An inspection service firm rents patrol robots to factories with low-voltage switchgear rooms. Today a technician walks the aisles to read lamps and meters and to look for hot spots. The firm needs a small wheeled robot that drives the aisle, raises or lowers a camera head to each drawer and looks at both rows with a visible and a thermal camera. It also reports the room's temperature and humidity.

Units go from site to site by van, are lifted by two people and are used by staff who never saw them before. Knocks and scraped corners are normal. No cable may hang outside. The head must stay where it is when power fails. An emergency stop to IEC 60947-5-5 is needed, and contact with a person must stop the drive. The battery must come out without taking the body apart.

Rooms are dry and indoors, with flat floors and trench covers that stand proud. The firm's charging docks have two sprung contacts, 93 and 109 mm above the floor.

The maker is a small machine-building shop. It has no presses for hardened moulds, and one fitter builds each unit.

| Target | Limit |
|---|---|
| Volume | 150 a year |
| Aisle to drive and turn in | 800 mm wide |
| Gauges to view from mid-aisle, up to 45° above or below level | 400 to 1,700 mm high |
| Stowed size, length × width × height | 850 × 470 × 800 mm |
| Mass | 50 kg |
| Running time | 8 h at 90 W mean |
| Supply | 25.6 V nominal, 8 A charging |
| Patrol speed | 0.8 m/s |
| Square floor lips, ahead and astern | 5 mm |
| Protection | IP20 |

**Design reasoning**

## What the top drawer and the van ask

From mid-aisle the cabinet face is 400 mm away. The thermal lens sits 29 mm below the tilt axis, so at 45° that axis must reach 1,700 − 400 + 41 = 1,341 mm. In the van everything must fit under 800 mm. The head therefore has to travel, and it needs pan and tilt to serve both rows.

| Choice | Alternative | Why it loses |
|---|---|---|
| Two folding links, 600 and 500 mm | One link | It must be 861 mm long; laid aft, the robot is over 1,000 mm long against 850 |
| | Telescopic column on the roof | About 620 mm of lift from 370 mm stages with 100 mm overlap takes three moving stages, each with guides and a cable loop |
| Sprung drive wheels between four casters | Rigid drive wheels | A 5 mm lip under the front casters lifts the axle 2.7 mm, and the tyres lose the floor |
| Shoulder motor below, with a belt | Motor in line with the reducer | The 101 mm fork grows by about 50 mm |

The shoulder is 330 mm high and 180 mm ahead of the axle. The links fold side by side with 3 mm between them. With the elbow at its stop, 34° short of straight, the links span 1,052 mm and the tilt axis reaches 330 + 1,052 + 88 + 62 = 1,532 mm. Folded, it comes down to 616 mm.

## Holding seven kilograms at arm's length

Worst case is the mast at its stops aft, with the lower link 29° and the upper link 63° above level. Estimated masses are 1.7 kg for head and pod at 0.92 m, 0.6 kg at 0.80 m, 1.7 kg at 0.67 m and 3.0 kg at 0.33 m: 41 N m at the shoulder.

| Axis | Needs, N m | Rated / peak, N m | Drive |
|---|---|---|---|
| Shoulder | 41 | 67 / 110 | 150 W motor, belt 42:28, strain wave 120:1 |
| Elbow | 19 | 24 / 37 | 80 W, strain wave 100:1 |
| Wrist | 3 | 5.4 / 19 | 30 W, strain wave 100:1 |
| Pan, tilt | 0.5 | 1 / 2.5 | 10 W, worm 50:1 |
| Each wheel | 4.8 | 5 / 12 | 100 W gearmotor |

Each pitch joint has a 0.6 N m spring-applied brake on its motor. That holds 0.6 × 1.5 × 120 = 108 N m at the shoulder and 60 N m at the elbow, before losses. The worms lock themselves.

The reducers' crossed roller bearings carry the links; a floating bearing in the left cheek supports the shoulder's other side. The lower tube is 60 × 50 mm. At its milled socket the wall is 2.1 mm and the section modulus 7,100 mm³, so 41 N m gives under 6 MPa. Two steel ribs take the mast's moment from the cheeks to the belly of the base plate.

## Keeping grip on trench covers

Each wheel hangs on a trailing arm with 12 mm of travel each way. The spring gives 4.4 N/mm × 33.5 mm = 147 N. Through the 75:137 lever, plus about 29 N of unsprung weight, each tyre carries 110 N.

Driving ahead, the pull presses the arms down: at friction 0.5 the two tyres carry 220 / (1 − 0.5 × 38/137) = 255 N and pull 128 N. With the mast raised and the head over the chassis, the front casters then carry about 94 N, and a 5 mm lip under their 50 mm wheels needs 94 × 15/20 = 71 N. Astern the same lever works against us, and the pull is 0.5 × 220 / (1 + 0.5 × 38/137) = 97 N. The tyres then carry 193 N and the rear casters half of the other 214 N, which needs 107 × 15/20 = 80 N. With only 92 N on each tyre it would be 81 N of pull against 93 N.

Such springs unload the far casters when the centre of mass is 195 × (1 − 220/407) = 90 mm from the axle. I estimate that a mast stretched out aft, with 53 N m at the shoulder, would shift it 106 mm, and one stretched ahead 106/0.407 − 106 = 154 mm the other way. So the lower link stops 61° from upright aft and upright ahead, and the elbow 34° short of straight. That leaves 41 N m aft and 19 N m ahead: the centre of mass goes 106 − 12/0.407 = 77 mm aft, or 72/0.407 − 106 = 71 mm ahead. The hard stops lie 3° further and let it go 81 mm aft. The battery sits aft to balance the upright mast.

## Shapes for a shop without moulding presses

| Pieces | Material | Process and what it asks |
|---|---|---|
| Base plate | S235 steel, 4 mm | Laser, brake; a stepped plate clears casters and lowers the belly |
| Ribs, tray, strap, scanner riser | DC01 steel | Laser, brake; inside bend radius equals thickness |
| Shell, top cover | ABS | Thermoformed, routed; 1.2° draft, rounded corners |
| Cowl, fairing, joint covers, head and pod shells | PA12 | Powder printing; free shapes without tools |
| Cheeks, link ends, neck, swing arms, worm housings | 6061-T6 | Milled in few set-ups; pocket corners rounded for the cutter |
| Link tubes | 6063-T6 | Sawn extrusion, sockets milled |
| Head and pod frames | 5052-H32 | Laser, brake |
| Rotor and input shafts, spindles, worms | C45 steel | Turned; bearing seats held close |
| Worm wheels, pivot bushes | Phosphor bronze | Hobbed; turned |
| Light strips | Acrylic | Laser |

A formed wall varies, so the shell's four brackets slide in slots and are locked from below once the shell is on.

Bought parts include motors, reducers, brakes, bearings, casters, cameras, scanner, battery, computer and safety relay.

## Wires through turning joints

Power, CAN and, as far as the wrist, a brake-release wire climb inside the left cheek, the links and the hollow joint axes, which leave at least 11.4 mm free; no cable hangs outside. Each camera has one thin coax for picture and supply. Wires lie loose along each axis so that they can twist, and are tied on both sides under screwed covers. Each joint has its own driver board, so few wires go up the mast.

## Stopping, and not falling

The stop button drops two contactors in the drive supply and the brakes close. Its order must still name IEC 60947-5-5. A bumper edge or the scanner's field takes the torque off the wheels and closes the mast's brakes. Hold-to-run buttons release wheels or mast to free a stuck robot. They look like the reset button, so new staff need labels, which the model lacks.

## Building and servicing

One fitter builds wheel drives, shoulder, elbow and wrist as separate groups. Casters, wheel drives and ribs go on the base plate, then posts and deck. The deck must be clamped down against the wheel springs until its six screws are in. Shoulder, scanner and battery follow, then the shell and the links; the head is built up on the neck.

With its plugs undone under the hatch lid (six screws), the battery slides out aft after four panel screws and two screws in the contact block. Four foot bolts and four rib screws free the mast with its pedestal, which lifts out through the hatch.

## Check against the brief

| Target | Verdict |
|---|---|
| 800 mm aisle | Met with the mast up: the bumpers sweep 671 mm, and under 700 mm with the side edges. Fully folded, the elbow sweeps about 770 mm, which leaves only 15 mm a side, so the mast rises before a turn. The scanner's short field ends 370 mm from the axle, between the bumpers' 336 mm and the cabinets' 400 mm; turning without a false stop is to be tested |
| Gauges 400 to 1,700 mm | Met in reach: both cameras cover 392 to 1,890 mm. At the top the tilt axis stands at 1,532 mm, where 1,341 mm would do. For the lowest gauges the upper link lies level and the axis stands at 330 + 291 + 150 = 771 mm; the visible camera, 15 mm above it, then sees down to 771 − 400 + 21 = 392 mm. Pan stops 5° short of square on one row. Sharp focus from 0.3 m must be added to both cameras' orders |
| Stowed size | Met: 681 × 423 × 696 mm, over the shell's side screws; 462 mm wide with the side edges |
| Mass | Met by estimate: 41.5 kg, with 8.5 kg left for the pieces still missing. Two people lift 21 kg each, but the model has no grips yet |
| 8 h at 90 W | Met on paper: 25.6 V × 33 Ah / 90 W = 9.4 h with a new battery. Below 8/9.4 = 85 % of its capacity it must be replaced |
| 25.6 V, dock | Met in height and current: 76 × 12 mm contact strips at 93 and 109 mm, wired for 8 A. They lie 9 mm inside the bumper's face, so the firm must confirm that its docks' contacts reach them |
| 0.8 m/s | Met: 765°/s on a 75 mm radius gives 1.0 m/s, with the head over the chassis |
| 5 mm lip | Met by calculation, with the head over the chassis: 128 N of pull against 71 N ahead, 97 N against 80 N astern. Friction 0.5 is assumed, so the start from rest is to be tested |
| IP20 | To be tested |
| Temperature, humidity | Probe on the head's rear, its tip in the room's air; the error from the head's own heat is to be tested |
| Knocks, scrapes | 3 mm unpainted ABS shell; to be knock-tested |
| Contact stops the drive | Met at the end bumpers, whose edges take the torque off. Braked with 97 N from 0.8 m/s, the robot still runs on 41.5 × 0.8² / (2 × 97) = 0.14 m, far past the 21 mm edge. Ahead, the scanner's 1 m field must therefore stop it before contact, for which the scanner needs a safety rating; astern the safety relay allows only 0.15 m/s. Missed along the sides, which have no contact edge. The edge must run there too: 420 + 2 × 21 = 462 mm wide. How it is carried past the wheel openings and wired to the safety relay is to be worked out |
| 150 a year | The polyurethane tyres are moulded and must come from an outside moulder; build time to be tested |

Weak spots to cure:

- The shoulder brake acts through the belt, so a broken belt drops the mast. The belt is a service part. A second 0.6 N m brake must sit on the reducer's input shaft, hold 0.6 × 120 = 72 N m at the shoulder and close when the joint's encoders disagree. It makes the shoulder wider than the hatch, so it must sit above the roof and go on after the shell. Where the pedestal parts for that is to be worked out.
- The scanner does not see aft. There the mast is guarded only by ultrasonic sensors and joint monitoring, which are not safety rated. A safety-rated scanner must cover the rear too and close the mast's brakes; its place is to be worked out. The front scanner's order names no safety rating yet, and must.
- At full reach aft the centre of mass stays 13 mm inside the point where the far casters lift, by estimated masses. Past that point the chassis rocks back on its springs, at worst onto the swing arms' stops. This needs a test.

The model below still lacks the side edges, the second shoulder brake, the rear scanner, grips and button labels. All of them hold up its release.

design.py (build123d, millimetres) builds the pieces and their assembly, and ends with product, the parts list, where each made piece names the folder of its shop programs. Its other words: bodies: what moves as one, the first standing still; joins: how the copies of a body hold; joints: a tree, each at 0 in the pose drawn; stops: copies that meet at the end of a range; couples: gears, screws, belts and cables; rolls: how it runs on the floor; springs: their two ends; order: each copy with the way it comes from, and how far; show: about six seconds of the product at work; along: threaded on before the wire is fixed; in_place: wound, tied or threaded where it sits; yearly: how many are made in a year; spec: the ratings, loads, sizes and flows of such a product; turn: leaves its place by turning; drives: what moves each axis; tools: tool points with their payload; unit: two parts of one bought reducer or screw; harnesses: wires and cables with their ends, holds and runs, cut to length. Part 1 of 5:

FILE: design.py
"""Switchgear room inspection robot: sprung two-wheel chassis, folding mast, pan head and tilting camera pod."""
import math
from functools import cache
from types import SimpleNamespace as Sizes

from build123d import *


CUT, KEEP = Mode.SUBTRACT, Mode.INTERSECT
X, Y, Z = Vector(1, 0, 0), Vector(0, 1, 0), Vector(0, 0, 1)
ALONG_X, ALONG_Y = Plane.YZ, Plane.ZX  # sketches in (y, z) and in (z, x)
SIDES = (-1, 1)
CENTRE = [(0, 0)]


def polar(radius, angle):
    return radius * math.cos(math.radians(angle)), radius * math.sin(math.radians(angle))


def bolt_circle(diameter, count, first=None):
    return [polar(diameter / 2, (180 / count if first is None else first) + 360 * k / count) for k in range(count)]


def corners(width, length, u=0, v=0):
    return [(u + a * width / 2, v + b * length / 2) for a in SIDES for b in SIDES]


# ---- Standard parts
PITCH = {2: 0.4, 2.5: 0.45, 3: 0.5, 4: 0.7, 5: 0.8, 6: 1, 8: 1.25}
CLEAR = {2: 2.4, 2.5: 2.9, 3: 3.4, 4: 4.5, 5: 5.5, 6: 6.6, 8: 9}
CAP_HEAD = {2: 3.8, 2.5: 4.5, 3: 5.5, 4: 7, 5: 8.5, 6: 10, 8: 13}  # ISO 4762
BUTTON_HEAD = {3: 5.7, 4: 7.6, 5: 9.5, 6: 10.5}  # ISO 7380
SUNK_HEAD = 2.24  # ISO 10642, times the thread
HEX_KEY = {2: 1.5, 2.5: 2, 3: 2.5, 4: 3, 5: 4, 6: 5, 8: 6}
BEARINGS = {696: (6, 8.9, 15, 5), 6801: (12, 14.9, 21, 5), 6803: (17, 19.9, 26, 5), 6805: (25, 28.8, 37, 7)}  # bore, race, outside, width
LEAD_IN, PRESS, BOND, SLIP, PUSH = 0.4, 0.02, 0.05, 0.04, 0.02
SNUG = 0.01  # bearing seats: m5 on ground shafts, M7 in housings

# ---- Shell and trim
HALF_WIDTH, HALF_LENGTH, END_RADIUS, SKIRT_Z, SKIN, DRAFT = 210, 285, 650, 54, 3, 1.2
END_CENTRE = END_RADIUS - HALF_LENGTH
WAIST_Z, SPINE_Z, WING_Z = 232, 258, 272
SPINE_HALF, WING_INNER, WING_INNER_CORNER, WING_SETBACK, SEAM = 142, 113, 18, 16, 2
BAND_HALF, BAND_WALL, INLAY_HALF, INLAY_END = 114, 3.3, 72, 156
LEDGE_Z, BAND_Z, RISE_FROM, RISE_TO = 265, 288, -212, -168
PANEL_Z, PANEL_HEIGHT, NOTCH_HEIGHT = 56, 170, 93
HATCH_HALF, HATCH_FRONT, HATCH_REAR = 61, -232, 140
LID_SCREWS, COWL_SCREWS = ([(s * 66, y) for s in SIDES for y in rows] for rows in ((-125, 0, 125), (-205,)))
STRIP_X, STRIP_FRONT, STRIP_WIDTH, STRIP_END, STRIP_INSET, STRIP_BEND, STRIP_GAP = 169, -200, 10, 124, 26, 45, 0.2
SONAR_Z, SONAR_BODY = 242, 16
SONAR_ANGLES = (-10.4, -8.2, 8.2, 10.4, 171.8, 188.2)
LAMP_ANGLE, LAMP_X, LAMP_Z, DROP_Z = 15, 167, 155, 195
DROP_AIM, DROP_BACK, DROP_SIZE, DROP_SPAN = 30, 21, 12, 22  # each drop sensor sees the floor 400 ahead of its caster
DROP_SCREWS = [(s * DROP_SPAN / 2, 0) for s in SIDES]
SLOT_HALF, SLOT_R, LAMP_SLOT, DROP_SLOT = 4, 3.2, 43, 28
HOLDER_BED, TONGUE_PLAY, DROP_EYE = 1.5, 0.6, 5
DOOR_HALF, DOORWAY_HALF, DOORWAY_TOP, DOOR_SCREWS = 137, 119, 221, corners(256, 120, 0, 85)
STOP_AT, BEACON_AT = (-146, -98), (-25, 182)
ANTENNAS = [(-47, 200), (47, 200)]
BEACON_REACH, ANTENNA_REACH = 30, 16  # room for a socket spanner under their nuts
SWITCH_Z, BUTTON_ZS, BUTTON_D = 135, (162, 135, 108), 16  # main switch; reset, mast release and wheel release
CONTACT_HALF, CONTACT_ZS, CONTACT_STUD, CONTACT_Y, CONTACT_TOP = 45, (93, 109), 30, 291, 119
TERMINAL_X, SLEEVE_D, SLEEVE_LENGTH = -14, 8, 15
CONTACT_SCREWS = [(-37, 264), (37, 264)]
BUMPER_Z, BUMPER_HEIGHT, BUMPER_PROUD, RAIL_Z, RAIL_T = 31, 22, 18, 39, 10

# ---- Frame and running gear
BASE_T, BELLY, SHELF, STEP_Y = 4, 30, 74, 102  # upper faces of the base plate
DECK_Z, DECK_T = 165, 4
DECK = DECK_Z + DECK_T
POSTS = corners(320, 240) + [(-80, -120), (80, -120)]
# The casters stand as far out as they can swivel behind the bumpers.
CASTER_X, CASTER_Y, CASTER_ROOM = 130, 215, 87
CASTERS, CASTER_HOLES, CASTER_TRAIL, CASTER_D, CASTER_T = corners(2 * CASTER_X, 2 * CASTER_Y), corners(40, 40), 20, 50, 2.5
WHEEL_D, WHEEL_WIDTH, RIM_D, TRACK, AXLE_D, KEY = 150, 40, 136, 350, 14, 5
AXLE_Z = WHEEL_D / 2
# Trailing arms: 12 of travel each way at the wheel; the low pivot keeps four fifths of the tyre's load on it while braking.
SWING_X, SWING_T, PIVOT_Y, PIVOT_Z, STOP_REACH, PIN_D, SWING_TRAVEL = 133, 20, -137, 38, 20, 10, 5
ARM_HALF, ARM_BOSS, ARM_ROOF = 13, 33, 56
HUB_X, HUB_LENGTH, BLOCK_HALF = 146, 24, 19
GEARMOTOR_SCREWS = bolt_circle(52, 4)
BLOCK_SCREWS = [(0, -133), (0, -119)]
SPRING_Y, PERCH_Z, SEAT_T, SEAT_HEIGHT, SPRING_D, SPRING_WIRE = -62, 62, 3, 8.5, 28, 3
SPRING_COILS, SPRING_PRELOAD = 12, 33.5  # as much load on the tyres as leaves all four casters down at the mast's full reach
SPRING_FITTED = DECK_Z - PERCH_Z - 2 * SEAT_T
RIB_T, RIB_XS, RIB_WEB, RIB_ZS, RIB_YS = 3, (-39.5, 40), -14, (112, 150), (68, 84)
RAIL_SCREWS = [(x, y + END_CENTRE) for x, y in (polar(636, a - 90) for a in (-15, -7, 7, 15))]
GROMMET_AT = (-132, -252)
BRACKET_T, BRACKET_Y, BRACKET_Z, BRACKET_SCREWS, BRACKET_LIP = 4, 124, 94, [(176, 0), (188, 0)], polar(17, -30)
BRACKET_SLIDE = (-3, 1)  # takes a skirt of 2 to 6; locked from below once the shell is screwed on
BATTERY, BATTERY_Y, TRAY_T, STRAP_Y, PAD_T, PAD_FREE, PAD_X = (230, 138, 142), 182, 2, 180, 3, 4, 99
TRAY_SCREWS, STRAP_SCREWS = [(s * 128, y) for s in SIDES for y in (132, CASTER_Y)], [(-140, 0), (140, 0)]
SCANNER_Y, SCANNER_Z, SCANNER_SCREWS, RISER_SCREWS = -250, 140, corners(40, 40), [(54, -264), (54, -242)]
COMPUTER_AT, COMPUTER, ROUTER_AT, ROUTER = (142, 30), (100, 130, 45), (-145, 35), (90, 100, 30)
WHEEL_DRIVER_AT, WHEEL_DRIVER = (135, -185), (100, 70, 32)
DIN_AT, DIN_LENGTH, DIN_SCREWS, UNIT_WIDTH, RELAY_X, CONTACTOR_XS = (-131, -180), 138, [(-50, 0), (50, 0)], 45, -85.5, (-131, -176.5)
BOARD_T, BOARD_LIFT, STANDOFF = 1.6, 3, 8
POWER_AT, POWER_BOARD, CONTROL_AT, CONTROL_BOARD = (0, 50), (120, 84), (0, -48), (110, 64)
DRIVER_BOARD, DRIVER_SCREWS = (68, 32), [(-30, 0), (30, 0)]


def board_holes(size, at=(0, 0)):
    return corners(size[0] - 9, size[1] - 9, *at)


def unit_holes(size, at=(0, 0)):
    return corners(size[0] - 20, size[1] + 10, *at)


# ---- Mast
SHOULDER_Y, SHOULDER_Z, LOWER_LENGTH, UPPER_LENGTH, NECK_LENGTH = -180, 330, 600, 500, 88  # the neck lets the tilted pod pass over the wrist
LOWER_LEAN, UPPER_LEAN, POD_TILT = 16, -18, 5
RANGES = {"shoulder": (-45, 16), "elbow": (0, 135), "wrist": (-92, 128), "pan": (-175, 175), "tilt": (-50, 40)}  # shoulder and elbow keep the centre of mass between the casters
OVERRUN = 3  # from the end of a range to its hard stop
LOWER = Sizes(x=8, width=60, depth=50)
UPPER = Sizes(x=-46, width=42, depth=42)
NECK = Sizes(x=1, width=46, depth=46)
TUBE_WALL, EDGE, SPIGOT, SPIGOT_WALL, CHANNEL, POCKET_FROM, END_BLOCK, POCKET_R = 2.5, 5, 25, 4, 14, 42, 11, 6.5
SPIGOT_PLAY, BUSH_D, BUSH_DEPTH, BOARD_X, BOARD_DEPTH = 0.1, 14, 11, 78, 24
SOCKET_WALL, SOCKET_R = 2.1, 4  # the ends of the extruded tubes are milled to size
GUIDE_AT, GUIDE_SCREWS, GUIDE_EYE = 80, [(-23, 0), (14, 0)], [(-3, -6)]
# Link ends: z is the joint's axis, x runs along the link, z0 is the side away from the cover.
LUG = Sizes(link=LOWER, d=94, stub=150, z0=-39, x=-1, web=6, cavity=56)
ELBOW_END = Sizes(link=LOWER, d=66, stub=125, z0=3, x=-25, dome=1, cavity=58)
ROOT_END = Sizes(link=UPPER, d=66, stub=72, z0=-26.5, x=-51.5, dome=1, web=4, cavity=45)
WRIST_END = Sizes(link=UPPER, d=72, stub=125, z0=11, x=-14, dome=5, cavity=60)
NECK_END = Sizes(link=NECK, d=72, stub=NECK_LENGTH, z0=-30, x=8, dome=1, web=4, cavity=38)
LUG_SIDE, LID_T, FLARE_FROM, FLARE, TRUNNION_D, TRUNNION_SCREWS = -25, 3, 48, 19, 76, bolt_circle(66, 4)
LUG_SEAM, LUG_POCKET = 54, 67
FAIRING_SCREWS = [(143, -12), (143, 12)]
CHEEK_D, LEG_WIDTH, RIGHT_CHEEK, LEFT_CHEEK, GEAR_X, BELT_X = 92, 76, (25, 55), (-46, -24), 36, 42
# Drives
GEAR_25 = Sizes(d=85, body=85, length=37, out=64, pilot=30, bore=18, fix=bolt_circle(76, 8, 0), fix_m=4, screws=bolt_circle(42, 8), m=5, stop=(38, 0), stop_m=5)
GEAR_17 = Sizes(d=62, body=62, length=26.5, out=46, pilot=20, bore=14.05, fix=bolt_circle(56, 8), fix_m=3, screws=bolt_circle(34, 8), m=4, stop=(27.5, 90), stop_m=4)
GEAR_14 = Sizes(d=62, body=55, length=22, out=39, pilot=20, bore=14.05, fix=bolt_circle(56, 8), fix_m=3, screws=bolt_circle(30, 6), m=3, stop=(24, 0), stop_m=4)
STACK = {"shoulder": 14, "elbow": 8, "wrist": 4}  # iron length of the frameless motors
STATOR_D, STATOR_Z, ROTOR_SEAT, SHAFT_D, CARRIER_D, BOSS_D = 50, 11, 26, 17, 62, 34
CABLE_TUBE, CABLE_BORE, MOUTH, SHAFT_BORE, TUBE_BUSH, TUBE_BUSH_LENGTH = 14, 12, 0.5, 14.5, 15, 5
RING_D, RING_T, MOTOR_RING_Z, OUTPUT_RING_Z, TUBE_END = 30, 2, 17.5, 22, 28.5  # above the brake carrier's seat
NUT_D, NUT_T, NUT_PITCH, NUT_Z = 21, 2, 0.5, MOTOR_RING_Z + RING_T  # M17 ring nuts on rotor shafts and spindles
CLAMP_SCREW, CLAMP_FACE, CLAMP_TURN = [(9.5, 26.5)], 3, -8  # the key reaches the screw along the cable channel
PULLEY_BORE, PULLEY_FLAT, HUB_FLAT = 12, 5, 8.1  # flats are measured from the axis
JOURNAL, HUB_SEAT = SHAFT_D + SNUG, SHAFT_D - PUSH
TIE_SCREWS, BRAKE_SCREWS, MOTOR_SCREWS, LEAD_BUSH = GEAR_17.fix, bolt_circle(39, 3), bolt_circle(56, 4, 0), 6.5
BELT_PITCH, BELT_CENTRES, PULLEY_TEETH, PULLEY_SCREW = 3, 119.8, (42, 28), [(0, 13)]  # HTD 3M, 345 long
TAKE_UP = 0.75  # the motor slides this far each way to tension the belt
FOOT, FOOT_LENGTH, FOOT_T, FOOT_Y = 120, 80, 12, -182  # it lifts out between the scanner and the ribs
FOOT_BOLTS, FOOT_DOWELS = corners(104, 64, 0, FOOT_Y), [(12, FOOT_Y + s * 32) for s in SIDES]
LEG_BOLT, LEG_DOWEL, LEG_DROP, LEG_WINDOW = 26, 10, SHOULDER_Z - SHELF - FOOT_T, -185
CHEEK_SCREWS = [(-32, -66), (32, -66), (-32, -206), (32, -206)]
READ_HEAD_SCREWS = [(-7, 23), (7, 23)]


def carrier_z(joint):
    return STATOR_Z + STACK[joint] + 5


LEAD_HOLE = [(0, carrier_z("shoulder") - 4.1)]


def face_z(end):
    """Where the cover meets a link end."""
    return end.z0 + end.link.width - (LID_T if end is LUG else EDGE)


def cover_screws(end):
    return [(x, s * (end.link.depth / 2 - 7.5)) for x in (*((LUG_SEAM - 6, LUG_SEAM + 7) if end is LUG else [36.5]), end.stub - 5.5) for s in SIDES]


# ---- Head and pod: the head's origin on the pan axis, at the top of the neck; the pod's on the tilt axis
HEAD_WIDTH, HEAD_HEIGHT, HEAD_FRONT, HEAD_REAR, HEAD_Z, HEAD_WALL, HEAD_CORNER = 215, 140, -38.5, 44, 2, 2, 11
HEAD_BOSSES = corners(HEAD_HEIGHT - 14, HEAD_WIDTH - 14, HEAD_Z + HEAD_HEIGHT / 2, 0)
HEAD_SCREWS = corners(68, 140, 57, 0)
FRAME_T, FRAME_Z, TILT_Y, TILT_Z = 3, 5, -40, 62
HEAD_DRIVERS, HEAD_VENT, CLIMATE_AT, HEAD_TIE = [(62, 70), (-62, 46)], (72, 38), (-75, 22), (18, 122)  # (x, z)
CLIMATE_D, HEAD_TIE_Y = 12, 10
PAN_PIN, PAN_STOP, TILT_PIN, TILT_STOP = 2, polar(27, 135), 4, 30  # the two pan pins meet at 175.8 degrees
POD_WIDTH, POD_HEIGHT, POD_DEPTH, POD_X, POD_Z, POD_FACET = 202, 100, 68, 7, -6, (19, 11)
LENS_Y, CAMERA_Z, THERMAL_Z, POD_SCREWS = -25.5, 15, -29, [(POD_X - 60, -13.5), (POD_X + 60, -13.5)]
WINDOWS = [(CAMERA_Z, 36), (THERMAL_Z, 25)]
CAMERA_SCREWS, THERMAL_SCREWS = corners(28, 40, CAMERA_Z, 55), corners(24, 16, THERMAL_Z, 72)
# Worm drives
MODULE, WHEEL_TEETH, WORM_D, WORM_Y, WORM_Z, WHEEL_FACE, BACKLASH, WORM_LENGTH = 0.8, 50, 12, 26.1, 30.5, 7, 0.03, 16
WORM_LEAD = math.pi * MODULE
HELIX = math.degrees(math.atan(MODULE / WORM_D))
WHEEL_PITCH_R = MODULE * WHEEL_TEETH / 2 / math.cos(math.radians(HELIX))
WHEEL_TWIST = math.degrees(WHEEL_FACE * math.sin(math.radians(HELIX)) / (MODULE * WHEEL_TEETH / 2))
HOUSING_Z, HOUSING_T, HOUSING_LIP, HOUSING_HALF, EAR_T, EAR_HALF = FRAME_Z + FRAME_T, 12, 1.2, 26, 5, 13.5
WORM_END, WORM_BORE_DEPTH, WHEEL_SCREW_Z = 0.1 - HOUSING_HALF, 11, HOUSING_Z + HOUSING_T + 4.6
HOUSING_SCREWS, SPINDLE_SUNK, SPINDLE_TAPPED, SPINDLE_FLAT = corners(32, 26), bolt_circle(31, 4), bolt_circle(31, 4, 0), 7.8
SPINDLE_NUT_Z, SPINDLE_END = WORM_Z + WHEEL_FACE / 2, 37
WORM_MOTOR_SCREWS, WORM_MOTOR_PILOT, WORM_MOTOR_FLANGE = corners(22, 22), 12, 3


# ---- Where the joints lie
def frame(origin, z_dir=Z, x_dir=None):
    return Plane(origin, x_dir=x_dir or (Y if abs(z_dir.X) > 0.9 else Z if abs(z_dir.X) > 0.1 else X), z_dir=z_dir).location


def point(place, x=0, y=0, z=0):
    return (place * Pos(x, y, z)).position


def way(place, x=0, y=0, z=0):
    return point(place, x, y, z) - place.position


def lean(z):
    return (z - SKIRT_Z) * math.tan(math.radians(DRAFT))


def on_end(angle, z, inset=0):
    """On the curved front (angle about 0) or rear (about 180) of the shell: z points out, y up."""
    rear = 180 * (angle > 90)
    return Rot(0, 0, rear) * Pos(0, END_CENTRE) * Rot(0, 0, angle - rear) * Pos(0, inset + lean(z) - END_RADIUS, z) * Rot(90 - DRAFT, 0, 0)


UP_LOWER, UP_UPPER = (Vector(0, *polar(1, 90 - a)) for a in (LOWER_LEAN, UPPER_LEAN))
SHOULDER = Vector(0, SHOULDER_Y, SHOULDER_Z)
ELBOW = SHOULDER + UP_LOWER * LOWER_LENGTH
WRIST = ELBOW + UP_UPPER * UPPER_LENGTH
HOME, HALF_TURN, FLIP = Location(), Rot(0, 0, 180), Rot(180, 0, 0)
ENDS = (HOME, HALF_TURN)
AT_FORK = frame(SHOULDER, X)
AT_GEAR = frame(SHOULDER + X * GEAR_X, X, -Z)
AT_MOTOR = frame(SHOULDER + X * GEAR_X - Z * BELT_CENTRES, -X, -Z)
AT_LUG = frame(SHOULDER + X * LUG.x, -X, UP_LOWER)
AT_ELBOW = frame(ELBOW + X * ELBOW_END.x, X, -UP_LOWER)
AT_ROOT = frame(ELBOW + X * ROOT_END.x, -X, UP_UPPER)
AT_WRIST = frame(WRIST + X * WRIST_END.x, -X, -UP_UPPER)
AT_NECK = frame(WRIST + X * NECK_END.x, X, Z)
AT_LOWER_TUBE = frame(SHOULDER + X * LOWER.x + UP_LOWER * LUG.stub, X, UP_LOWER)
AT_GUIDE = AT_LOWER_TUBE * Pos(GUIDE_AT, 0)
AT_UPPER_TUBE = frame(ELBOW + X * UPPER.x + UP_UPPER * ROOT_END.stub, -X, UP_UPPER)
LOWER_TUBE, UPPER_TUBE = LOWER_LENGTH - LUG.stub - ELBOW_END.stub, UPPER_LENGTH - ROOT_END.stub - WRIST_END.stub
MOTORS = {"shoulder": AT_MOTOR, "elbow": AT_ELBOW, "wrist": AT_WRIST}
CARRIERS = [place * Pos(0, 0, carrier_z(joint)) for joint, place in MOTORS.items()]
AT_HEAD = Pos(WRIST + Z * NECK_LENGTH)
AT_TILT = AT_HEAD * frame((0, TILT_Y, TILT_Z), Y, -X)
AT_POD = AT_HEAD * Pos(0, TILT_Y, TILT_Z) * Rot(0, POD_TILT, 0)
WORM_DRIVES = (AT_HEAD, AT_TILT)
SPINDLES = (AT_HEAD, AT_TILT * Rot(0, 0, POD_TILT))
WORMS = [place * frame((0, WORM_Y, WORM_Z), X) for place in WORM_DRIVES]
MESHED_WORMS = [place * Rot(0, 0, WHEEL_TEETH * (turn + 90 + WHEEL_TWIST / 2) - 90) for place, turn in zip(WORMS, (0, POD_TILT))]
WALL_Y = TILT_Y + HOUSING_Z
DRIVERS = [place * Pos(0, 0, BOARD_LIFT) for place in (
    frame((0, SHOULDER_Y, SHELF + FOOT_T), Z, Y),
    AT_ELBOW * Pos(BOARD_X, 0, face_z(ELBOW_END) - BOARD_DEPTH), AT_WRIST * Pos(BOARD_X, 0, face_z(WRIST_END) - BOARD_DEPTH),
    *(AT_HEAD * frame((x, WALL_Y, z), Y, X * -math.copysign(1, x)) for x, z in HEAD_DRIVERS))]
AXLES = [frame((0, 0, AXLE_Z), X * s, Z) for s in SIDES]
PINS = [frame((s * SWING_X, y, PIVOT_Z), X * -s, Z) for s in SIDES for y in (PIVOT_Y, PIVOT_Y + STOP_REACH)]
SEATS = [Pos(s * SWING_X, SPRING_Y, z) * turn for z, turn in ((PERCH_Z, HOME), (DECK_Z, FLIP)) for s in SIDES]
BRACKETS = [end * Pos(0, s * BRACKET_Y) for end in ENDS for s in SIDES]
ON_SIDE = Pos(HALF_WIDTH - lean(BRACKET_Z), 0, BRACKET_Z) * Rot(0, 90 - DRAFT, 0)
SONARS = [on_end(a, SONAR_Z, SEAM) for a in SONAR_ANGLES]
LAMPS = [on_end(s * LAMP_ANGLE, LAMP_Z) for s in SIDES]
AT_SWITCH, BUTTONS = on_end(180 - LAMP_ANGLE, SWITCH_Z), [on_end(180 + LAMP_ANGLE, z) for z in BUTTON_ZS]
PANELS = [on_end(a, PANEL_Z, -0.03) for a in (0, 180)]
DOOR_SPOTS = [Pos(0, y, -END_RADIUS) * Rot(0, math.degrees(math.asin(x / END_RADIUS)), 0) * Pos(0, 0, END_RADIUS) for x, y in DOOR_SCREWS]
DROPS = [end * frame((s * LAMP_X, point(on_end(LAMP_ANGLE, DROP_Z)).Y, DROP_Z), Vector(0, *polar(1, 180 + DROP_AIM))) * Pos(0, 0, -DROP_BACK) for end in ENDS for s in SIDES]
RIBS = [Pos(x, 0) for x in RIB_XS]


# ---- Features; each works on the part that is being built
def rod(d, z0, z1, at=CENTRE, plane=Plane.XY, mode=Mode.ADD):
    with BuildSketch(plane.offset(z0)) as sketch:
        with Locations(*at):
            Circle(d / 2)
    extrude(sketch.sketch, amount=z1 - z0, dir=plane.z_dir, mode=mode)


def bore(d, z0, z1, at=CENTRE, plane=Plane.XY):
    rod(d, z0, z1, at, plane, CUT)


def block(x0, x1, y0, y1, z0, z1, radius=0, plane=Plane.XY, mode=Mode.ADD):
    with BuildSketch(plane.offset(z0)) as sketch:
        with Locations(((x0 + x1) / 2, (y0 + y1) / 2)):
            Rectangle(abs(x1 - x0), abs(y1 - y0))
        if radius:
            fillet(sketch.vertices(), radius)
    extrude(sketch.sketch, amount=z1 - z0, dir=plane.z_dir, mode=mode)


def pocket(x0, x1, y0, y1, z0, z1, radius=0, plane=Plane.XY):
    block(x0, x1, y0, y1, z0, z1, radius, plane, CUT)


def tap(m, z0, z1, at=CENTRE, plane=Plane.XY):
    """Blind threads from z0 to z1, with the core hole three pitches deeper."""
    bore(m, z0, z1, at, plane)
    bore(m - PITCH[m], z0, z1 + math.copysign(3 * PITCH[m], z1 - z0), at, plane)


def cone(d, z, depth, at=CENTRE, plane=Plane.XY):
    """A 90 degree cone, d across at z, that narrows toward z + depth."""
    radii = (d / 2, d / 2 - abs(depth))
    with Locations(*(plane.location * Pos(u, v, z + depth / 2) for u, v in at)):
        Cone(*(radii if depth > 0 else radii[::-1]), abs(depth), mode=CUT)


def countersink(m, z0, z1, at=CENTRE, plane=Plane.XY):
    bore(CLEAR[m], z0, z1, at, plane)
    cone(SUNK_HEAD * m, z0, math.copysign(0.62 * m, z1 - z0), at, plane)


def seat(d, z0, z1, at=CENTRE, plane=Plane.XY):
    """A fitting bore with a lead-in at z0."""
    bore(d, z0, z1, at, plane)
    cone(d + 2 * LEAD_IN, z0, math.copysign(2 * LEAD_IN, z1 - z0), at, plane)


def turned(*profile, mode=Mode.ADD):
    """Revolves corners (diameter, z) about z; a third number chamfers that corner."""
    with BuildSketch(Plane.XZ) as sketch:
        Polygon(*((p[0] / 2, p[1]) for p in profile), align=None)
        for d, z, size in (p for p in profile if len(p) == 3):
            chamfer(sketch.vertices().sort_by_distance((d / 2, z))[0], size)
    revolve(sketch.sketch, Axis.Z, mode=mode)


def pilot(d, z0, z1):
    turned((0, z0), (d - SLIP, z0), (d - SLIP, z1, LEAD_IN), (0, z1))


def flat(x, z0, z1):
    pocket(x, 2 * x, -SHAFT_D, SHAFT_D, z0, z1)


def hexagon(across, z0, z1, mode=Mode.ADD):
    with BuildSketch(Plane.XY.offset(z0)) as sketch:
        RegularPolygon(across / 2, 6, major_radius=False)
    extrude(sketch.sketch, amount=z1 - z0, dir=Z, mode=mode)


def folded(middle, t, w0, w1, plane):
    """Sheet of thickness t along a middle line, bent at an inside radius of t."""
    line = [Vector(*p) for p in middle]
    runs = [(b - a).normalized() for a, b in zip(line, line[1:])]
    turns = list(zip(runs[:1] + runs, runs + runs[-1:]))
    shifts = [Z.cross(a + b) * (t / 2 / (1 + a.dot(b))) for a, b in turns]
    with BuildSketch(plane.offset(w0)) as sketch:
        Polygon(*(p - s for p, s in zip(line, shifts)), *[p + s for p, s in zip(line, shifts)][::-1], align=None)
        for p, s, (a, b) in list(zip(line, shifts, turns))[1:-1]:
            inward = s * math.copysign(1, a.cross(b).Z)
            fillet(sketch.vertices().sort_by_distance(p + inward)[0], t)
            fillet(sketch.vertices().sort_by_distance(p - inward)[0], 2 * t)
    extrude(sketch.sketch, amount=w1 - w0, dir=plane.z_dir)


@cache
def ring(outside, inside, z0, z1):
    with BuildPart() as part:
        rod(outside, z0, z1)
        if inside:
            bore(inside, z0, z1)
    return part.part


# ---- Shell and trim
def plan(z, x0, x1, front, rear, corner, inset=0):
    """The chassis seen from above: straight sides, and ends that lie front and rear inside the skirt's arcs."""
    with BuildSketch(Plane.XY.offset(z)) as sketch:
        with Locations(((x0 + x1) / 2, 0)):
            Rectangle(abs(x1 - x0) - 2 * inset, 3 * HALF_LENGTH)
        for centre, back in ((END_CENTRE, front), (-END_CENTRE, rear)):
            with Locations((0, centre)):
                Circle(END_RADIUS - back - inset, mode=KEEP)
        if x0 * x1 > 0:
            fillet([v for v in sketch.vertices() if abs(v.X) < STRIP_X], WING_INNER_CORNER - inset)
        fillet([v for v in sketch.vertices() if x0 * x1 < 0 or abs(v.X) > STRIP_X], corner - inset)
    return sketch.sketch


def tier(z0, z1, x0, x1, front, rear, corner, edge, wall):
    with BuildPart() as part:
        extrude(plan(z0, x0, x1, front, rear, corner, wall + lean(z0)), amount=z1 - wall - z0, taper=DRAFT)
        fillet(part.edges().group_by(Axis.Z)[-1], edge - wall)
    return part.part


def lower_body(wall, z0=SKIRT_Z):
    return tier(z0, WAIST_Z, -HALF_WIDTH, HALF_WIDTH, 0, 0, 42, 6, wall)


def creases(part):
    """Where the tiers meet."""
    edges = [edge for edge in part.edges() if edge.center().Z > WAIST_Z - 10]
    normals = [[face.normal_at(edge @ 0.5) for face in part.faces() if edge in face.edges()] for edge in edges]
    return [edge for edge, pair in zip(edges, normals) if pair[0].dot(pair[-1]) < 0.95]


@cache
def hull(wall=0, z0=SKIRT_Z):
    """Lower body, spine and two wings; with a wall, the room inside."""
    with BuildPart() as part:
        add(tier(WAIST_Z - 20, SPINE_Z, -SPINE_HALF, SPINE_HALF, SEAM, SEAM, 15, 6, wall))
        for s in SIDES:
            add(tier(WAIST_Z - 20, WING_Z, s * WING_INNER, s * (HALF_WIDTH - SEAM), WING_SETBACK, SEAM + 1, 40, 12, wall))
        fillet(creases(part.part), wall + 3)
        add(lower_body(wall, z0))
        fillet(creases(part.part), wall + 3.5)
    return part.part


def strip_outline(width, side=1, end=STRIP_END):
    """Runs aft along a wing and turns in toward the band at the rear."""
    with BuildSketch() as sketch:
        add(plan(0, -STRIP_X, STRIP_X, -100, STRIP_INSET, STRIP_BEND, -width / 2))
        add(plan(0, -STRIP_X, STRIP_X, -100, STRIP_INSET, STRIP_BEND, width / 2), mode=CUT)
        with Locations((side * (end + 50), STRIP_FRONT + 250)):
            Rectangle(100 + width - STRIP_WIDTH, 500 + width - STRIP_WIDTH, mode=KEEP)
        tips = sketch.vertices().group_by(Axis.Y)[0] + sketch.vertices().group_by(Axis.X)[0 if side > 0 else -1]
        fillet(tips, 3.2)
    return sketch.sketch


@cache
def make_shell():
    with BuildPart() as part:
        add(hull())
        add(hull(SKIN), mode=CUT)
        pocket(-HATCH_HALF, HATCH_HALF, HATCH_FRONT, HATCH_REAR, WAIST_Z, WING_Z, 5)
        for s in SIDES:
            extrude(Pos(0, 0, SPINE_Z + 3) * strip_outline(STRIP_WIDTH + 2 * STRIP_GAP, s), amount=20, dir=Z, mode=CUT)
            for z, length, reach in ((LAMP_Z, LAMP_SLOT, 0), (DROP_Z, DROP_SLOT, HALF_LENGTH)):
                pocket(z - length / 2, z + length / 2, s * LAMP_X - SLOT_HALF, s * LAMP_X + SLOT_HALF, -HALF_LENGTH, reach, SLOT_R, ALONG_Y)
        pocket(PANEL_Z + NOTCH_HEIGHT + 12, WAIST_Z - 16, 6 - INLAY_HALF, INLAY_HALF - 6, -HALF_LENGTH, -260, 6, ALONG_Y)  # scanner's view
        pocket(SKIRT_Z - 10, DOORWAY_TOP, -DOORWAY_HALF, DOORWAY_HALF, 260, 300, 4, ALONG_Y)  # the battery's way out
        bore(22.3, SPINE_Z, WING_Z, [STOP_AT])  # IEC 60947-5-1 panel hole
        bore(BEACON_REACH, WAIST_Z, WING_Z, [BEACON_AT])
        bore(ANTENNA_REACH, WAIST_Z, WING_Z, ANTENNAS)
        bore(CLEAR[3], WAIST_Z, WING_Z, LID_SCREWS + COWL_SCREWS)
        for place in SONARS:
            bore(SONAR_BODY + 0.1, -5, 1, plane=Plane(place))
        bore(20.2, -5, 1, plane=Plane(AT_SWITCH))
        for place in BUTTONS:
            bore(BUTTON_D + 0.2, -5, 1, plane=Plane(place))
        for spot in DOOR_SPOTS:
            bore(5.2, -5, 1, plane=Plane(PANELS[1] * spot))
        for place in BRACKETS:
            bore(5.2, -5, 1, plane=Plane(place * ON_SIDE))
    return part.part


@cache
def band(wall=0, z0=SPINE_Z):
    """The raised blue band: a low ledge in front, an S-curve, then level to the rear."""
    middle = ((RISE_FROM + RISE_TO) / 2, (LEDGE_Z + BAND_Z) / 2)
    slope = 2 * math.atan2(BAND_Z - LEDGE_Z, RISE_TO - RISE_FROM)
    turn = (middle[0] + wall * math.sin(slope), middle[1] - wall * math.cos(slope))
    with BuildPart() as part:
        extrude(plan(z0, -BAND_HALF, BAND_HALF, 12, 12, 8, wall + lean(z0) - lean(SPINE_Z)), amount=BAND_Z + 5 - z0, taper=DRAFT)
        with BuildSketch(ALONG_X):
            with BuildLine():
                Polyline((RISE_TO, BAND_Z - wall), (300, BAND_Z - wall), (300, 320), (-300, 320), (-300, LEDGE_Z - wall), (RISE_FROM, LEDGE_Z - wall))
                TangentArc((RISE_FROM, LEDGE_Z - wall), turn, tangent=(1, 0))
                TangentArc((RISE_TO, BAND_Z - wall), turn, tangent=(-1, 0))
            make_face()
        extrude(amount=HALF_WIDTH, both=True, mode=CUT)
        walls = [e for f in part.faces() if abs(f.normal_at().Z) < 0.1 for e in f.edges()]
        fillet([e for f in part.faces() if f.normal_at().Z > 0.1 for e in f.edges() if e in walls], 4.5 - wall)
    return part.part


@cache
def make_top_cover():
    with BuildPart() as part:
        add(band(0, SPINE_Z + 0.1))  # on its glue line
        add(band(BAND_WALL), mode=CUT)
        pocket(-INLAY_HALF, INLAY_HALF, -300, INLAY_END, SPINE_Z, BAND_Z, 8)
        bore(16.2, LEDGE_Z, BAND_Z, [BEACON_AT])
        bore(6.5, LEDGE_Z, BAND_Z, ANTENNAS)
    return part.part


def fork_opening():
    reach = LEG_WIDTH / 2 + 1.5
    for x0, x1 in ((LEFT_CHEEK[0] - LID_T, LEFT_CHEEK[1]), (RIGHT_CHEEK[0], RIGHT_CHEEK[1] + LID_T)):
        pocket(x0 - 1.5, x1 + 1.5, SHOULDER_Y - reach, SHOULDER_Y + reach, SPINE_Z, BAND_Z, 2)
    pocket(LEFT_CHEEK[0], RIGHT_CHEEK[1], SHOULDER_Y - 25, SHOULDER_Y + reach, SPINE_Z, BAND_Z)


@cache
def make_cowl():
    """The black inlay in front of the shoulder."""
    half, nose, crest = INLAY_HALF - 0.5, -272, -222
    with BuildPart() as part:
        for wall, mode in ((0, Mode.ADD), (SKIN, CUT)):
            with BuildSketch(ALONG_X):
                with BuildLine():
                    Polyline((crest, BAND_Z - wall), (RISE_TO, BAND_Z - wall), (RISE_TO, SPINE_Z), (nose + wall, SPINE_Z), (nose + wall, SPINE_Z + 4 - wall / 2))
                    TangentArc((crest, BAND_Z - wall), (nose + wall, SPINE_Z + 4 - wall / 2), tangent=(-1, 0))
                make_face()
            extrude(amount=half - wall * 2 / 3, both=True, mode=mode)
        countersink(3, BAND_Z, SPINE_Z, COWL_SCREWS)
        fork_opening()
    return part.part


@cache
def make_hatch_lid():
    """The black inlay behind the shoulder; fuses and plugs lie under it."""
    with BuildPart() as part:
        block(0.5 - INLAY_HALF, INLAY_HALF - 0.5, RISE_TO + 0.5, INLAY_END - 0.5, BAND_Z - SKIN, BAND_Z)
        fillet(part.edges().filter_by(Axis.Z).group_by(Axis.Y)[-1], 7.5)
        fork_opening()
        countersink(3, BAND_Z, BAND_Z - SKIN, LID_SCREWS)
    return part.part


def curved_panel(half, y0, y1):
    """Sheet bent to the shell's end: z points out, y up."""
    angle = math.degrees(math.asin(half / END_RADIUS))
    with BuildSketch(ALONG_Y.offset(y0)) as sketch:
        with Locations((-END_RADIUS, 0)):
            Circle(END_RADIUS + SKIN)
            Circle(END_RADIUS, mode=CUT)
            Polygon((0, 0), polar(2 * END_RADIUS, 90 - angle), polar(2 * END_RADIUS, 90 + angle), align=None, mode=KEEP)
    extrude(sketch.sketch.rotate(Axis((0, 0, -END_RADIUS), Y), -90), amount=y1 - y0, dir=Y)


def radial_window(half, y0, y1, radius, mode):
    """An outline whose sides stand square to the curved sheet."""
    sections = []
    for z in (-20, 10):
        with BuildSketch(Plane.XY.offset(z)) as sketch:
            with Locations((0, (y0 + y1) / 2)):
                RectangleRounded(2 * (END_RADIUS + z) * math.tan(math.asin(half / END_RADIUS)), y1 - y0, radius)
        sections.append(sketch.sketch)
    loft(sections, ruled=True, mode=mode)


@cache
def make_front_panel():
    with BuildPart() as part:
        curved_panel(BAND_HALF, 0, PANEL_HEIGHT)
        radial_window(INLAY_HALF, NOTCH_HEIGHT, PANEL_HEIGHT + 20, 10, CUT)
    return part.part


@cache
def make_rear_panel():  # the battery's door
    with BuildPart() as part:
        curved_panel(DOOR_HALF, 0, PANEL_HEIGHT)
        radial_window(CONTACT_HALF + 2, -20, CONTACT_TOP + 2 - PANEL_Z, 4, CUT)
        for spot in DOOR_SPOTS:
            bore(CLEAR[4], -1, SKIN + 1, plane=Plane(spot))
    return part.part


@cache
def make_stop_doubler():  # takes the blow on the stop button
    with BuildPart() as part:
        block(-16, 16, -45, 45, -SKIN, 0, 5)
        bore(23, -SKIN, 0)
    return part.part


def drop_holder(place):
    """A tongue, set against the routed slot's inner side and flush with the shell's outside, aims the sensor; a bed of adhesive takes up the wall's thickness."""
    half, aim, x = DROP_SIZE / 2 + 0.4, Plane(place), place.position.X
    high, sides = (DROP_SLOT - TONGUE_PLAY) / 2, sorted((x - math.copysign(SLOT_HALF - BOND, x), x + math.copysign(SLOT_HALF - TONGUE_PLAY, x)))
    with BuildPart() as part:
        block(-16, 16, -16, 14, 0, 2 * DROP_BACK, 2, aim)
        add(lower_body(SKIN + HOLDER_BED), mode=KEEP)
        split(bisect_by=Plane.XY.offset(DROP_Z - high - 0.5), keep=Keep.TOP)  # clear of the marker lamp
        with BuildPart():
            block(DROP_Z - high, DROP_Z + high, *sides, -HALF_LENGTH, 0, SLOT_R, ALONG_Y)
            add(lower_body(0), mode=KEEP)
            add(lower_body(SKIN + HOLDER_BED + 1), mode=CUT)
        pocket(-half, half, -half, half, 0, DROP_SIZE - 2.6, 1, aim)
        bore(DROP_EYE, 0, 2 * DROP_BACK, plane=aim)
        bore(4, 0, 6, DROP_SCREWS, aim)
    return part.part


@cache
def make_left_sensor_holder():
    return DROPS[0].inverse() * drop_holder(DROPS[0])


@cache
def make_right_sensor_holder():
    return DROPS[1].inverse() * drop_holder(DROPS[1])


@cache
def make_scanner_window():
    with BuildPart() as part:
        curved_panel(BAND_HALF, 0, PANEL_HEIGHT)
        radial_window(INLAY_HALF - 0.5, NOTCH_HEIGHT + 0.5, PANEL_HEIGHT + 20, 9.5, KEEP)
    return part.part


@cache
def make_light_strip():
    with BuildPart() as part:
        extrude(strip_outline(STRIP_WIDTH), amount=2, both=True)
    return part.part


@cache
def make_bumper():
    with BuildPart() as part:
        extrude(plan(BUMPER_Z, -HALF_WIDTH, HALF_WIDTH, -BUMPER_PROUD, 0, 30), amount=BUMPER_HEIGHT)
        fillet(part.edges().group_by(Axis.Z)[0] + part.edges().group_by(Axis.Z)[-1], 5)
        extrude(plan(BUMPER_Z, 8 - HALF_WIDTH, HALF_WIDTH - 8, 3, 0, 24), amount=BUMPER_HEIGHT, mode=CUT)
        pocket(-300, 300, -222, 300, 0, SHELF)
    return part.part


# ---- Frame and running gear
@cache
def make_bumper_rail():
    with BuildPart() as part:
        extrude(plan(RAIL_Z, 8 - HALF_WIDTH, HALF_WIDTH - 8, 3, 0, 24), amount=RAIL_T)
        bore(2 * (END_RADIUS - 23), 0, SHELF, [(0, END_CENTRE)])
        bore(CASTER_ROOM, 0, SHELF, CASTERS[::2])
        block(-190, 190, -300, 0, 0, SHELF, mode=KEEP)
        bore(CLEAR[5], 0, SHELF, RAIL_SCREWS)
    return part.part


def make_rail_spacer():
    return ring(10, 6, RAIL_Z + RAIL_T, SHELF - BASE_T)


def both_ends(points):
    return [(s * x, s * y) for s in SIDES for x, y in points]


def shifted(points, u, v):
    return [(x + u, y + v) for x, y in points]


@cache
def make_base_plate():
    high, low = SHELF - BASE_T / 2, BELLY - BASE_T / 2
    with BuildPart() as part:
        folded([(-HALF_LENGTH, high), (-STEP_Y, high), (-STEP_Y, low), (STEP_Y, low), (STEP_Y, high), (HALF_LENGTH, high)], BASE_T, -HALF_WIDTH, HALF_WIDTH, ALONG_X)
        extrude(plan(0, 10 - HALF_WIDTH, HALF_WIDTH - 10, 6, 6, 36), amount=SHELF, mode=KEEP)
        for s in SIDES:
            pocket(s * (SWING_X - SWING_T / 2 - 3), s * 250, PIVOT_Y, 76, 0, ARM_ROOF, 6)
            bore(CLEAR[6], 0, SHELF, shifted(BLOCK_SCREWS, s * SWING_X, 0))
        with BuildSketch() as slots:
            with Locations(*(place * Pos(x + sum(BRACKET_SLIDE) / 2, y) for place in BRACKETS for x, y in BRACKET_SCREWS)):
                SlotCenterToCenter(BRACKET_SLIDE[1] - BRACKET_SLIDE[0], CLEAR[4])
        extrude(slots.sketch, amount=SHELF, mode=CUT)
        bore(6, 0, SHELF, [hole for at in CASTERS for hole in shifted(CASTER_HOLES, *at)])  # for clinch studs
        bore(CLEAR[6], 0, SHELF, POSTS + FOOT_BOLTS)
        hole, (x, y) = FOOT_DOWELS
        bore(6.1, 0, SHELF, [hole])
        pocket(x - 3.05, x + 3.05, y - 4, y + 4, 0, SHELF, 3)
        bore(10, 0, SHELF, both_ends([GROMMET_AT]))
        bore(5, 0, SHELF, both_ends(RAIL_SCREWS) + [(x, y) for x in RIB_XS for y in RIB_YS])
        bore(4, 0, SHELF, TRAY_SCREWS + shifted(STRAP_SCREWS, 0, STRAP_Y) + RISER_SCREWS + shifted(DIN_SCREWS, *DIN_AT) + unit_holes(WHEEL_DRIVER, WHEEL_DRIVER_AT))
        bore(4, 0, SHELF, CONTACT_SCREWS)
    return part.part


@cache
def make_frame_rib():
    """Carries the mast's moment from a cheek, over a wheel motor, to the far end of the belly."""
    t, front, top, rear = RIB_T, SHOULDER_Y + LEG_WIDTH / 2, RIB_ZS[1] + 8, RIB_YS[1] + 8
    low, heel = RIB_ZS[0] - 10, RIB_YS[0] - 10
    with BuildPart() as part:
        with BuildSketch(ALONG_X.offset(RIB_WEB)) as web:
            Polygon((front + 2 * t, low), (-80, low), (-30, 120), (28, 120), (heel, 80), (heel, BELLY + 2 * t), (rear, BELLY + 2 * t), (rear, 88), (42, 148), (-90, 148), (-120, top),
                    (front + 2 * t, top), align=None)
            fillet([v for v in web.vertices() if v.X > front + 3 * t and v.Y > BELLY + 3 * t], 10)
        extrude(amount=t / 2, both=True)
        folded([(RIB_WEB, front + 12), (RIB_WEB, front + t / 2), (8, front + t / 2)], t, low, top, Plane.XY)
        folded([(BELLY + 12, RIB_WEB), (BELLY + t / 2, RIB_WEB), (BELLY + t / 2, 8)], t, heel, rear, ALONG_Y)
        bore(6.2, front, front + t, [(z, 0) for z in RIB_ZS], ALONG_Y)
        bore(6.2, BELLY, BELLY + t, [(0, y) for y in RIB_YS])
    return part.part


@cache
def make_deck():
    with BuildPart() as part:
        block(-196, 196, -128, 128, DECK_Z, DECK, 8)
        pocket(-124, 124, 108, 150, DECK_Z, DECK, 6)
        pocket(-66, 66, -150, -108, DECK_Z, DECK, 6)
        bore(CLEAR[6], DECK_Z, DECK, POSTS)
        bore(4, DECK_Z, DECK, unit_holes(COMPUTER, COMPUTER_AT) + unit_holes(ROUTER, ROUTER_AT))
        bore(3, DECK_Z, DECK, board_holes(POWER_BOARD, POWER_AT) + board_holes(CONTROL_BOARD, CONTROL_AT) + [(s * SWING_X, SPRING_Y) for s in SIDES])
    return part.part


@cache
def make_deck_post():
    length = DECK_Z - SHELF
    with BuildPart() as part:
        rod(12, 0, length)
        tap(6, 0, 12)
        tap(6, length, length - 12)
    return part.part


@cache
def make_shell_bracket():
    """It stands slid in while the shell comes down over its lip, and the shell's screw draws it out onto the skirt."""
    t, top = BRACKET_T, BRACKET_Z + 15
    x = HALF_WIDTH - SKIN - t / 2
    knee = (top, x - lean(top))
    with BuildPart() as part:
        folded([(SHELF + t / 2, 170), (SHELF + t / 2, x - lean(SHELF + t / 2)), knee, *shifted([knee], *BRACKET_LIP)], t, -10, 10, ALONG_Y)
        bore(4, SHELF, SHELF + t, BRACKET_SCREWS)
        bore(4, -8, 0, plane=Plane(ON_SIDE))
    return part.part


@cache
def make_battery_tray():
    """The battery slides in from the rear, up to its lip."""
    half, z = BATTERY[1] / 2 + 0.5 + TRAY_T / 2, SHELF + TRAY_T / 2
    with BuildPart() as part:
        folded([(BATTERY_Y - half, z + 22), (BATTERY_Y - half, z), (BATTERY_Y + half - 12, z)], TRAY_T, -136, 136, ALONG_X)
        for s in SIDES:
            pocket(s * (BATTERY[0] / 2 - 1), s * 150, STRAP_Y - 14, STRAP_Y + 14, SHELF, SHELF + TRAY_T, 2)
        bore(CLEAR[4], SHELF, SHELF + TRAY_T, TRAY_SCREWS)
    return part.part


@cache
def make_battery_strap():
    half, low, high = BATTERY[0] / 2 + 0.5 + TRAY_T / 2, SHELF + TRAY_T / 2, SHELF + BATTERY[2] + PAD_T + 1.5 * TRAY_T
    with BuildPart() as part:
        folded([(low, -148), (low, -half), (high, -half), (high, half), (low, half), (low, 148)], TRAY_T, -12, 12, ALONG_Y)
        bore(5.2, SHELF, SHELF + TRAY_T, STRAP_SCREWS)
    return part.part


@cache
def make_battery_pad():
    with BuildPart() as part:
        block(-13, 13, -11, 11, PAD_T - PAD_FREE, PAD_T, 2)  # squeezed by a quarter, next to the strap's legs
    return part.part

@cache
def make_scanner_riser():
    t = 3
    with BuildPart() as part:
        folded([(SHELF + t / 2, 62), (SHELF + t / 2, 36), (SCANNER_Z - t / 2, 36), (SCANNER_Z - t / 2, -26)], t, SCANNER_Y - 25, SCANNER_Y + 25, ALONG_Y)
        bore(CLEAR[4], SHELF, SHELF + t, RISER_SCREWS)
        bore(CLEAR[3], SCANNER_Z - t, SCANNER_Z, shifted(SCANNER_SCREWS, 0, SCANNER_Y))
    return part.part


@cache
def make_contact_block():
    """Also the battery's rear stop."""
    stop = BATTERY_Y + BATTERY[1] / 2 + 0.5
    with BuildPart() as part:
        block(SKIRT_Z + 1, CONTACT_TOP, -CONTACT_HALF, CONTACT_HALF, CONTACT_Y - 10, CONTACT_Y, 3, ALONG_Y)
        block(-CONTACT_HALF, CONTACT_HALF, stop, CONTACT_Y - 5, SHELF, SHELF + 6)
        block(-CONTACT_HALF, CONTACT_HALF, stop, stop + 6, SHELF, SHELF + 14)
        block(-3, 3, 265, CONTACT_Y - 5, SHELF, CONTACT_TOP - 6)
        bore(CLEAR[4], SHELF, SHELF + 6, CONTACT_SCREWS)
        bore(CLEAR[3], CONTACT_Y - 10, CONTACT_Y, [(z, s * CONTACT_STUD) for z in CONTACT_ZS for s in SIDES], ALONG_Y)
        bore(SLEEVE_D + 0.6, CONTACT_Y - 10, CONTACT_Y, [(z, TERMINAL_X) for z in CONTACT_ZS], ALONG_Y)
    return part.part


@cache
def make_charging_contact():
    with BuildPart() as part:
        block(-38, 38, -6, 6, 0, 3, 4)
        countersink(3, 3, 0, [(x, 0) for x in (-CONTACT_STUD, TERMINAL_X, CONTACT_STUD)])
    return part.part


def make_terminal_sleeve():
    """Carries the current from a contact to its cable lug, with no plastic in the clamp."""
    return ring(SLEEVE_D, 3.2, -SLEEVE_LENGTH, 0)


@cache
def make_pivot_block():
    """Hangs under the shelf, and carries the pivot pin and the stop pin."""
    slot, top = SWING_T / 2 + 0.2, SHELF - BASE_T
    with BuildPart() as part:
        block(-BLOCK_HALF, BLOCK_HALF, PIVOT_Y - 10, PIVOT_Y + STOP_REACH + 9, PIVOT_Z - 11, top)
        pocket(-slot, slot, PIVOT_Y - 10, 0, 0, ARM_ROOF)
        seat(PIN_D, BLOCK_HALF, -BLOCK_HALF, [(PIVOT_Y, PIVOT_Z), (PIVOT_Y + STOP_REACH, PIVOT_Z)], ALONG_X)
        bore(6, ARM_ROOF, top, BLOCK_SCREWS)
    return part.part


@cache
def make_swing_arm():
    """Origin on the wheel's axis: x aft, y up."""
    half, perch, pivot, boss = SWING_T / 2, PERCH_Z - AXLE_Z, PIVOT_Z - AXLE_Z, ARM_BOSS
    nose, under, over = PIVOT_Y - 11, pivot - ARM_HALF, pivot + ARM_HALF
    stop_hole = PIN_D + 2 * STOP_REACH * math.sin(math.radians(SWING_TRAVEL))
    with BuildPart() as part:
        with BuildSketch() as outline:
            Polygon((nose, under), (-STEP_Y, under), (-50, -boss), (20, -boss), (boss, -20), (boss, 20), (20, boss), (-24, boss), (SPRING_Y + 22, perch), (SPRING_Y - 18, perch), (-92, over),
                    (nose, over), align=None)
            fillet(outline.vertices(), 8.5)
        extrude(amount=half, both=True)
        seat(40, half, -half)
        bore(CLEAR[5], half, -half, GEARMOTOR_SCREWS)
        seat(13, half, -half, [(PIVOT_Y, pivot)])
        bore(round(stop_hole, 1), half, -half, [(PIVOT_Y + STOP_REACH, pivot)])
        tap(3, perch, perch - 6, [(0, SPRING_Y)], ALONG_Y)
    return part.part


@cache
def make_pivot_bush():
    half = SWING_T / 2
    with BuildPart() as part:
        turned((PIN_D, -half, 0.3), (13.03, -half, LEAD_IN), (13.03, half, LEAD_IN), (PIN_D, half, 0.3))
    return part.part


@cache
def make_pivot_pin():
    d, groove = PIN_D - 0.05, BLOCK_HALF + 0.2
    with BuildPart() as part:
        turned((0, -BLOCK_HALF - 2), (14, -BLOCK_HALF - 2, 0.3), (14, -BLOCK_HALF), (d, -BLOCK_HALF), (d, groove), (8, groove),
               (8, groove + 1.1), (d, groove + 1.1), (d, groove + 3.5, 0.6), (0, groove + 3.5))  # DIN 6799 groove
    return part.part


@cache
def make_spring_seat():
    flange, guide = SPRING_D + 2, SPRING_D - 2 * SPRING_WIRE - 0.6
    with BuildPart() as part:
        turned((CLEAR[3], 0), (flange, 0), (flange, SEAT_T), (guide, SEAT_T), (guide, SEAT_HEIGHT, 1.5), (CLEAR[3], SEAT_HEIGHT))
    return part.part


def make_wheel_spring():
    return ring(SPRING_D, SPRING_D - 2 * SPRING_WIRE, 0, SPRING_FITTED)


@cache
def make_wheel_hub():
    inner = (TRACK - WHEEL_WIDTH) / 2 - HUB_X
    outer = inner + WHEEL_WIDTH
    with BuildPart() as part:
        turned((AXLE_D, 0, LEAD_IN), (34, 0, 0.5), (34, inner), (RIM_D, inner, 1), (RIM_D, outer, 1), (RIM_D - 12, outer, 1), (RIM_D - 16, HUB_LENGTH), (AXLE_D, HUB_LENGTH))
        pocket(0, AXLE_D / 2 + 2.3, -KEY / 2, KEY / 2, 0, HUB_LENGTH)  # DIN 6885 keyway
    return part.part


@cache
def make_tyre():
    half = WHEEL_WIDTH / 2
    with BuildPart() as part:
        turned((RIM_D + BOND, -half), (WHEEL_D - 1, -half, 2), (WHEEL_D, -5), (WHEEL_D, 5), (WHEEL_D - 1, half, 2), (RIM_D + BOND, half))
    return part.part


@cache
def bare_board(size, radius, holes):
    with BuildPart() as part:
        block(-size[0] / 2, size[0] / 2, -size[1] / 2, size[1] / 2, 0, BOARD_T, radius)
        bore(3.2, 0, BOARD_T, holes)
    return part.part


def make_power_board():
    return bare_board(POWER_BOARD, 3, tuple(board_holes(POWER_BOARD)))


def make_controller_board():
    return bare_board(CONTROL_BOARD, 3, tuple(board_holes(CONTROL_BOARD)))


def make_driver_board():
    return bare_board(DRIVER_BOARD, 5, tuple(DRIVER_SCREWS))


# ---- Pedestal: cheeks are drawn with z along the shoulder's axis and y up
def leg_holes(offset):
    return [(sum(cheek) / 2, SHOULDER_Y + s * offset) for cheek in (LEFT_CHEEK, RIGHT_CHEEK) for s in SIDES]


@cache
def make_pedestal_foot():
    top = SHELF + FOOT_T
    with BuildPart() as part:
        block(-FOOT / 2, FOOT / 2, FOOT_Y - FOOT_LENGTH / 2, FOOT_Y + FOOT_LENGTH / 2, SHELF, top, 5)
        bore(6, SHELF, top, FOOT_BOLTS)
        bore(6 - PRESS, SHELF, top, FOOT_DOWELS + leg_holes(LEG_DOWEL))
        bore(CLEAR[6], SHELF, top, leg_holes(LEG_BOLT))
        bore(11, SHELF, SHELF + 6.5, leg_holes(LEG_BOLT))
        bore(3, SHELF, top, [(v, SHOULDER_Y + u) for u, v in DRIVER_SCREWS])
    return part.part


def cheek_plate(z0, z1, drop):
    with BuildSketch(Plane.XY.offset(z0)) as sketch:
        Circle(CHEEK_D / 2)
        Rectangle(LEG_WIDTH, drop, align=(Align.CENTER, Align.MAX))
        fillet([v for v in sketch.vertices() if -drop < v.Y < -1], 20)
    extrude(sketch.sketch, amount=z1 - z0, dir=Z)


def cheek(z0, z1, rib):
    cheek_plate(z0, z1, LEG_DROP)
    tap(5, LEG_WIDTH / 2, LEG_WIDTH / 2 - 13, [(z - SHOULDER_Z, rib) for z in RIB_ZS], ALONG_X)
    tap(6, -LEG_DROP, 17 - LEG_DROP, [((z0 + z1) / 2, s * LEG_BOLT) for s in SIDES], ALONG_Y)
    seat(6.05, -LEG_DROP, 10 - LEG_DROP, [((z0 + z1) / 2, s * LEG_DOWEL) for s in SIDES], ALONG_Y)


@cache
def make_right_cheek():
    """Carries reducer and motor inside, and the belt under its lid."""
    inner, outer = RIGHT_CHEEK
    motor, guide = [(0, -BELT_CENTRES)], BOSS_D / 2 + BOND
    with BuildPart() as part:
        cheek(inner, outer, RIB_XS[1])
        bore(GEAR_25.d + 1, inner, GEAR_X)
        bore(CARRIER_D + 6, inner, GEAR_X, motor)
        pilot(BOSS_D, GEAR_X, GEAR_X - 2)
        bore(GEAR_25.d, BELT_X, outer)
        bore(CARRIER_D + 6, BELT_X, outer, motor)
        pocket(-25, 25, -BELT_CENTRES, 0, BELT_X, outer)
        seat(21 + PUSH, BELT_X, BELT_X - 5)
        bore(18, inner, outer)
        pocket(-guide, guide, -BELT_CENTRES - guide - TAKE_UP, -BELT_CENTRES + guide + TAKE_UP, GEAR_X, BELT_X, guide - 0.5)
        bore(CLEAR[4], GEAR_X, BELT_X, GEAR_25.fix)
        bore(4 + 2 * TAKE_UP, GEAR_X, BELT_X, shifted(MOTOR_SCREWS, *motor[0]))
        tap(3, outer, outer - 8.5, CHEEK_SCREWS)
    return part.part


@cache
def make_left_cheek():
    """Carries the support bearing, the output encoder and the cable."""
    outer, inner = LEFT_CHEEK
    floor = inner - 9
    with BuildPart() as part:
        cheek(outer, inner, RIB_XS[0])
        bore(76, outer, floor)
        pocket(-25, 25, LEG_WINDOW - 20, 0, outer, floor, 10)
        seat(37 + PUSH, inner, floor)  # the bearing floats: the reducer locates the link
        bore(32, outer, inner, [(0, LEG_WINDOW)])
        bore(3, floor, inner, READ_HEAD_SCREWS)
        tap(3, outer, outer + 8.5, CHEEK_SCREWS)
    return part.part


@cache
def make_cheek_lid():
    with BuildPart() as part:
        cheek_plate(0, LID_T, 214)
        countersink(3, LID_T, 0, CHEEK_SCREWS)
    return part.part


# ---- Links
def keyhole(end, z):
    with BuildSketch(Plane.XY.offset(z)) as sketch:
        Circle(end.d / 2)
        Rectangle(end.stub, end.link.depth, align=(Align.MIN, Align.CENTER))
        fillet([v for v in sketch.vertices() if 0 < v.X < end.stub - 1], 12)
    return sketch.sketch


def pocket_half(end):
    return end.link.depth / 2 - 3.5


def spigot(end):
    """The hollow plug that is bonded and screwed into the tube, and the cable's hole behind it."""
    fit = SOCKET_WALL + SPIGOT_PLAY
    half, z0, z1 = end.link.depth / 2 - fit, end.z0 + fit, end.z0 + end.link.width - fit
    with BuildPart(mode=Mode.PRIVATE) as plug:
        block(-half, half, z0, z1, end.stub, end.stub + SPIGOT, SOCKET_R + 0.5, ALONG_X)
        chamfer(plug.edges().group_by(Axis.X)[-1], LEAD_IN)
    add(plug.part)
    pocket(SPIGOT_WALL - half, half - SPIGOT_WALL, z0 + SPIGOT_WALL, z1 - SPIGOT_WALL, end.stub + 3, end.stub + SPIGOT, POCKET_R, ALONG_X)
    bore(BUSH_D, end.stub - END_BLOCK - 1, end.stub + 3, [(0, face_z(end) - BUSH_DEPTH)], ALONG_X)
    bore(3, z0, z1, [(end.stub + SPIGOT / 2, 0)])
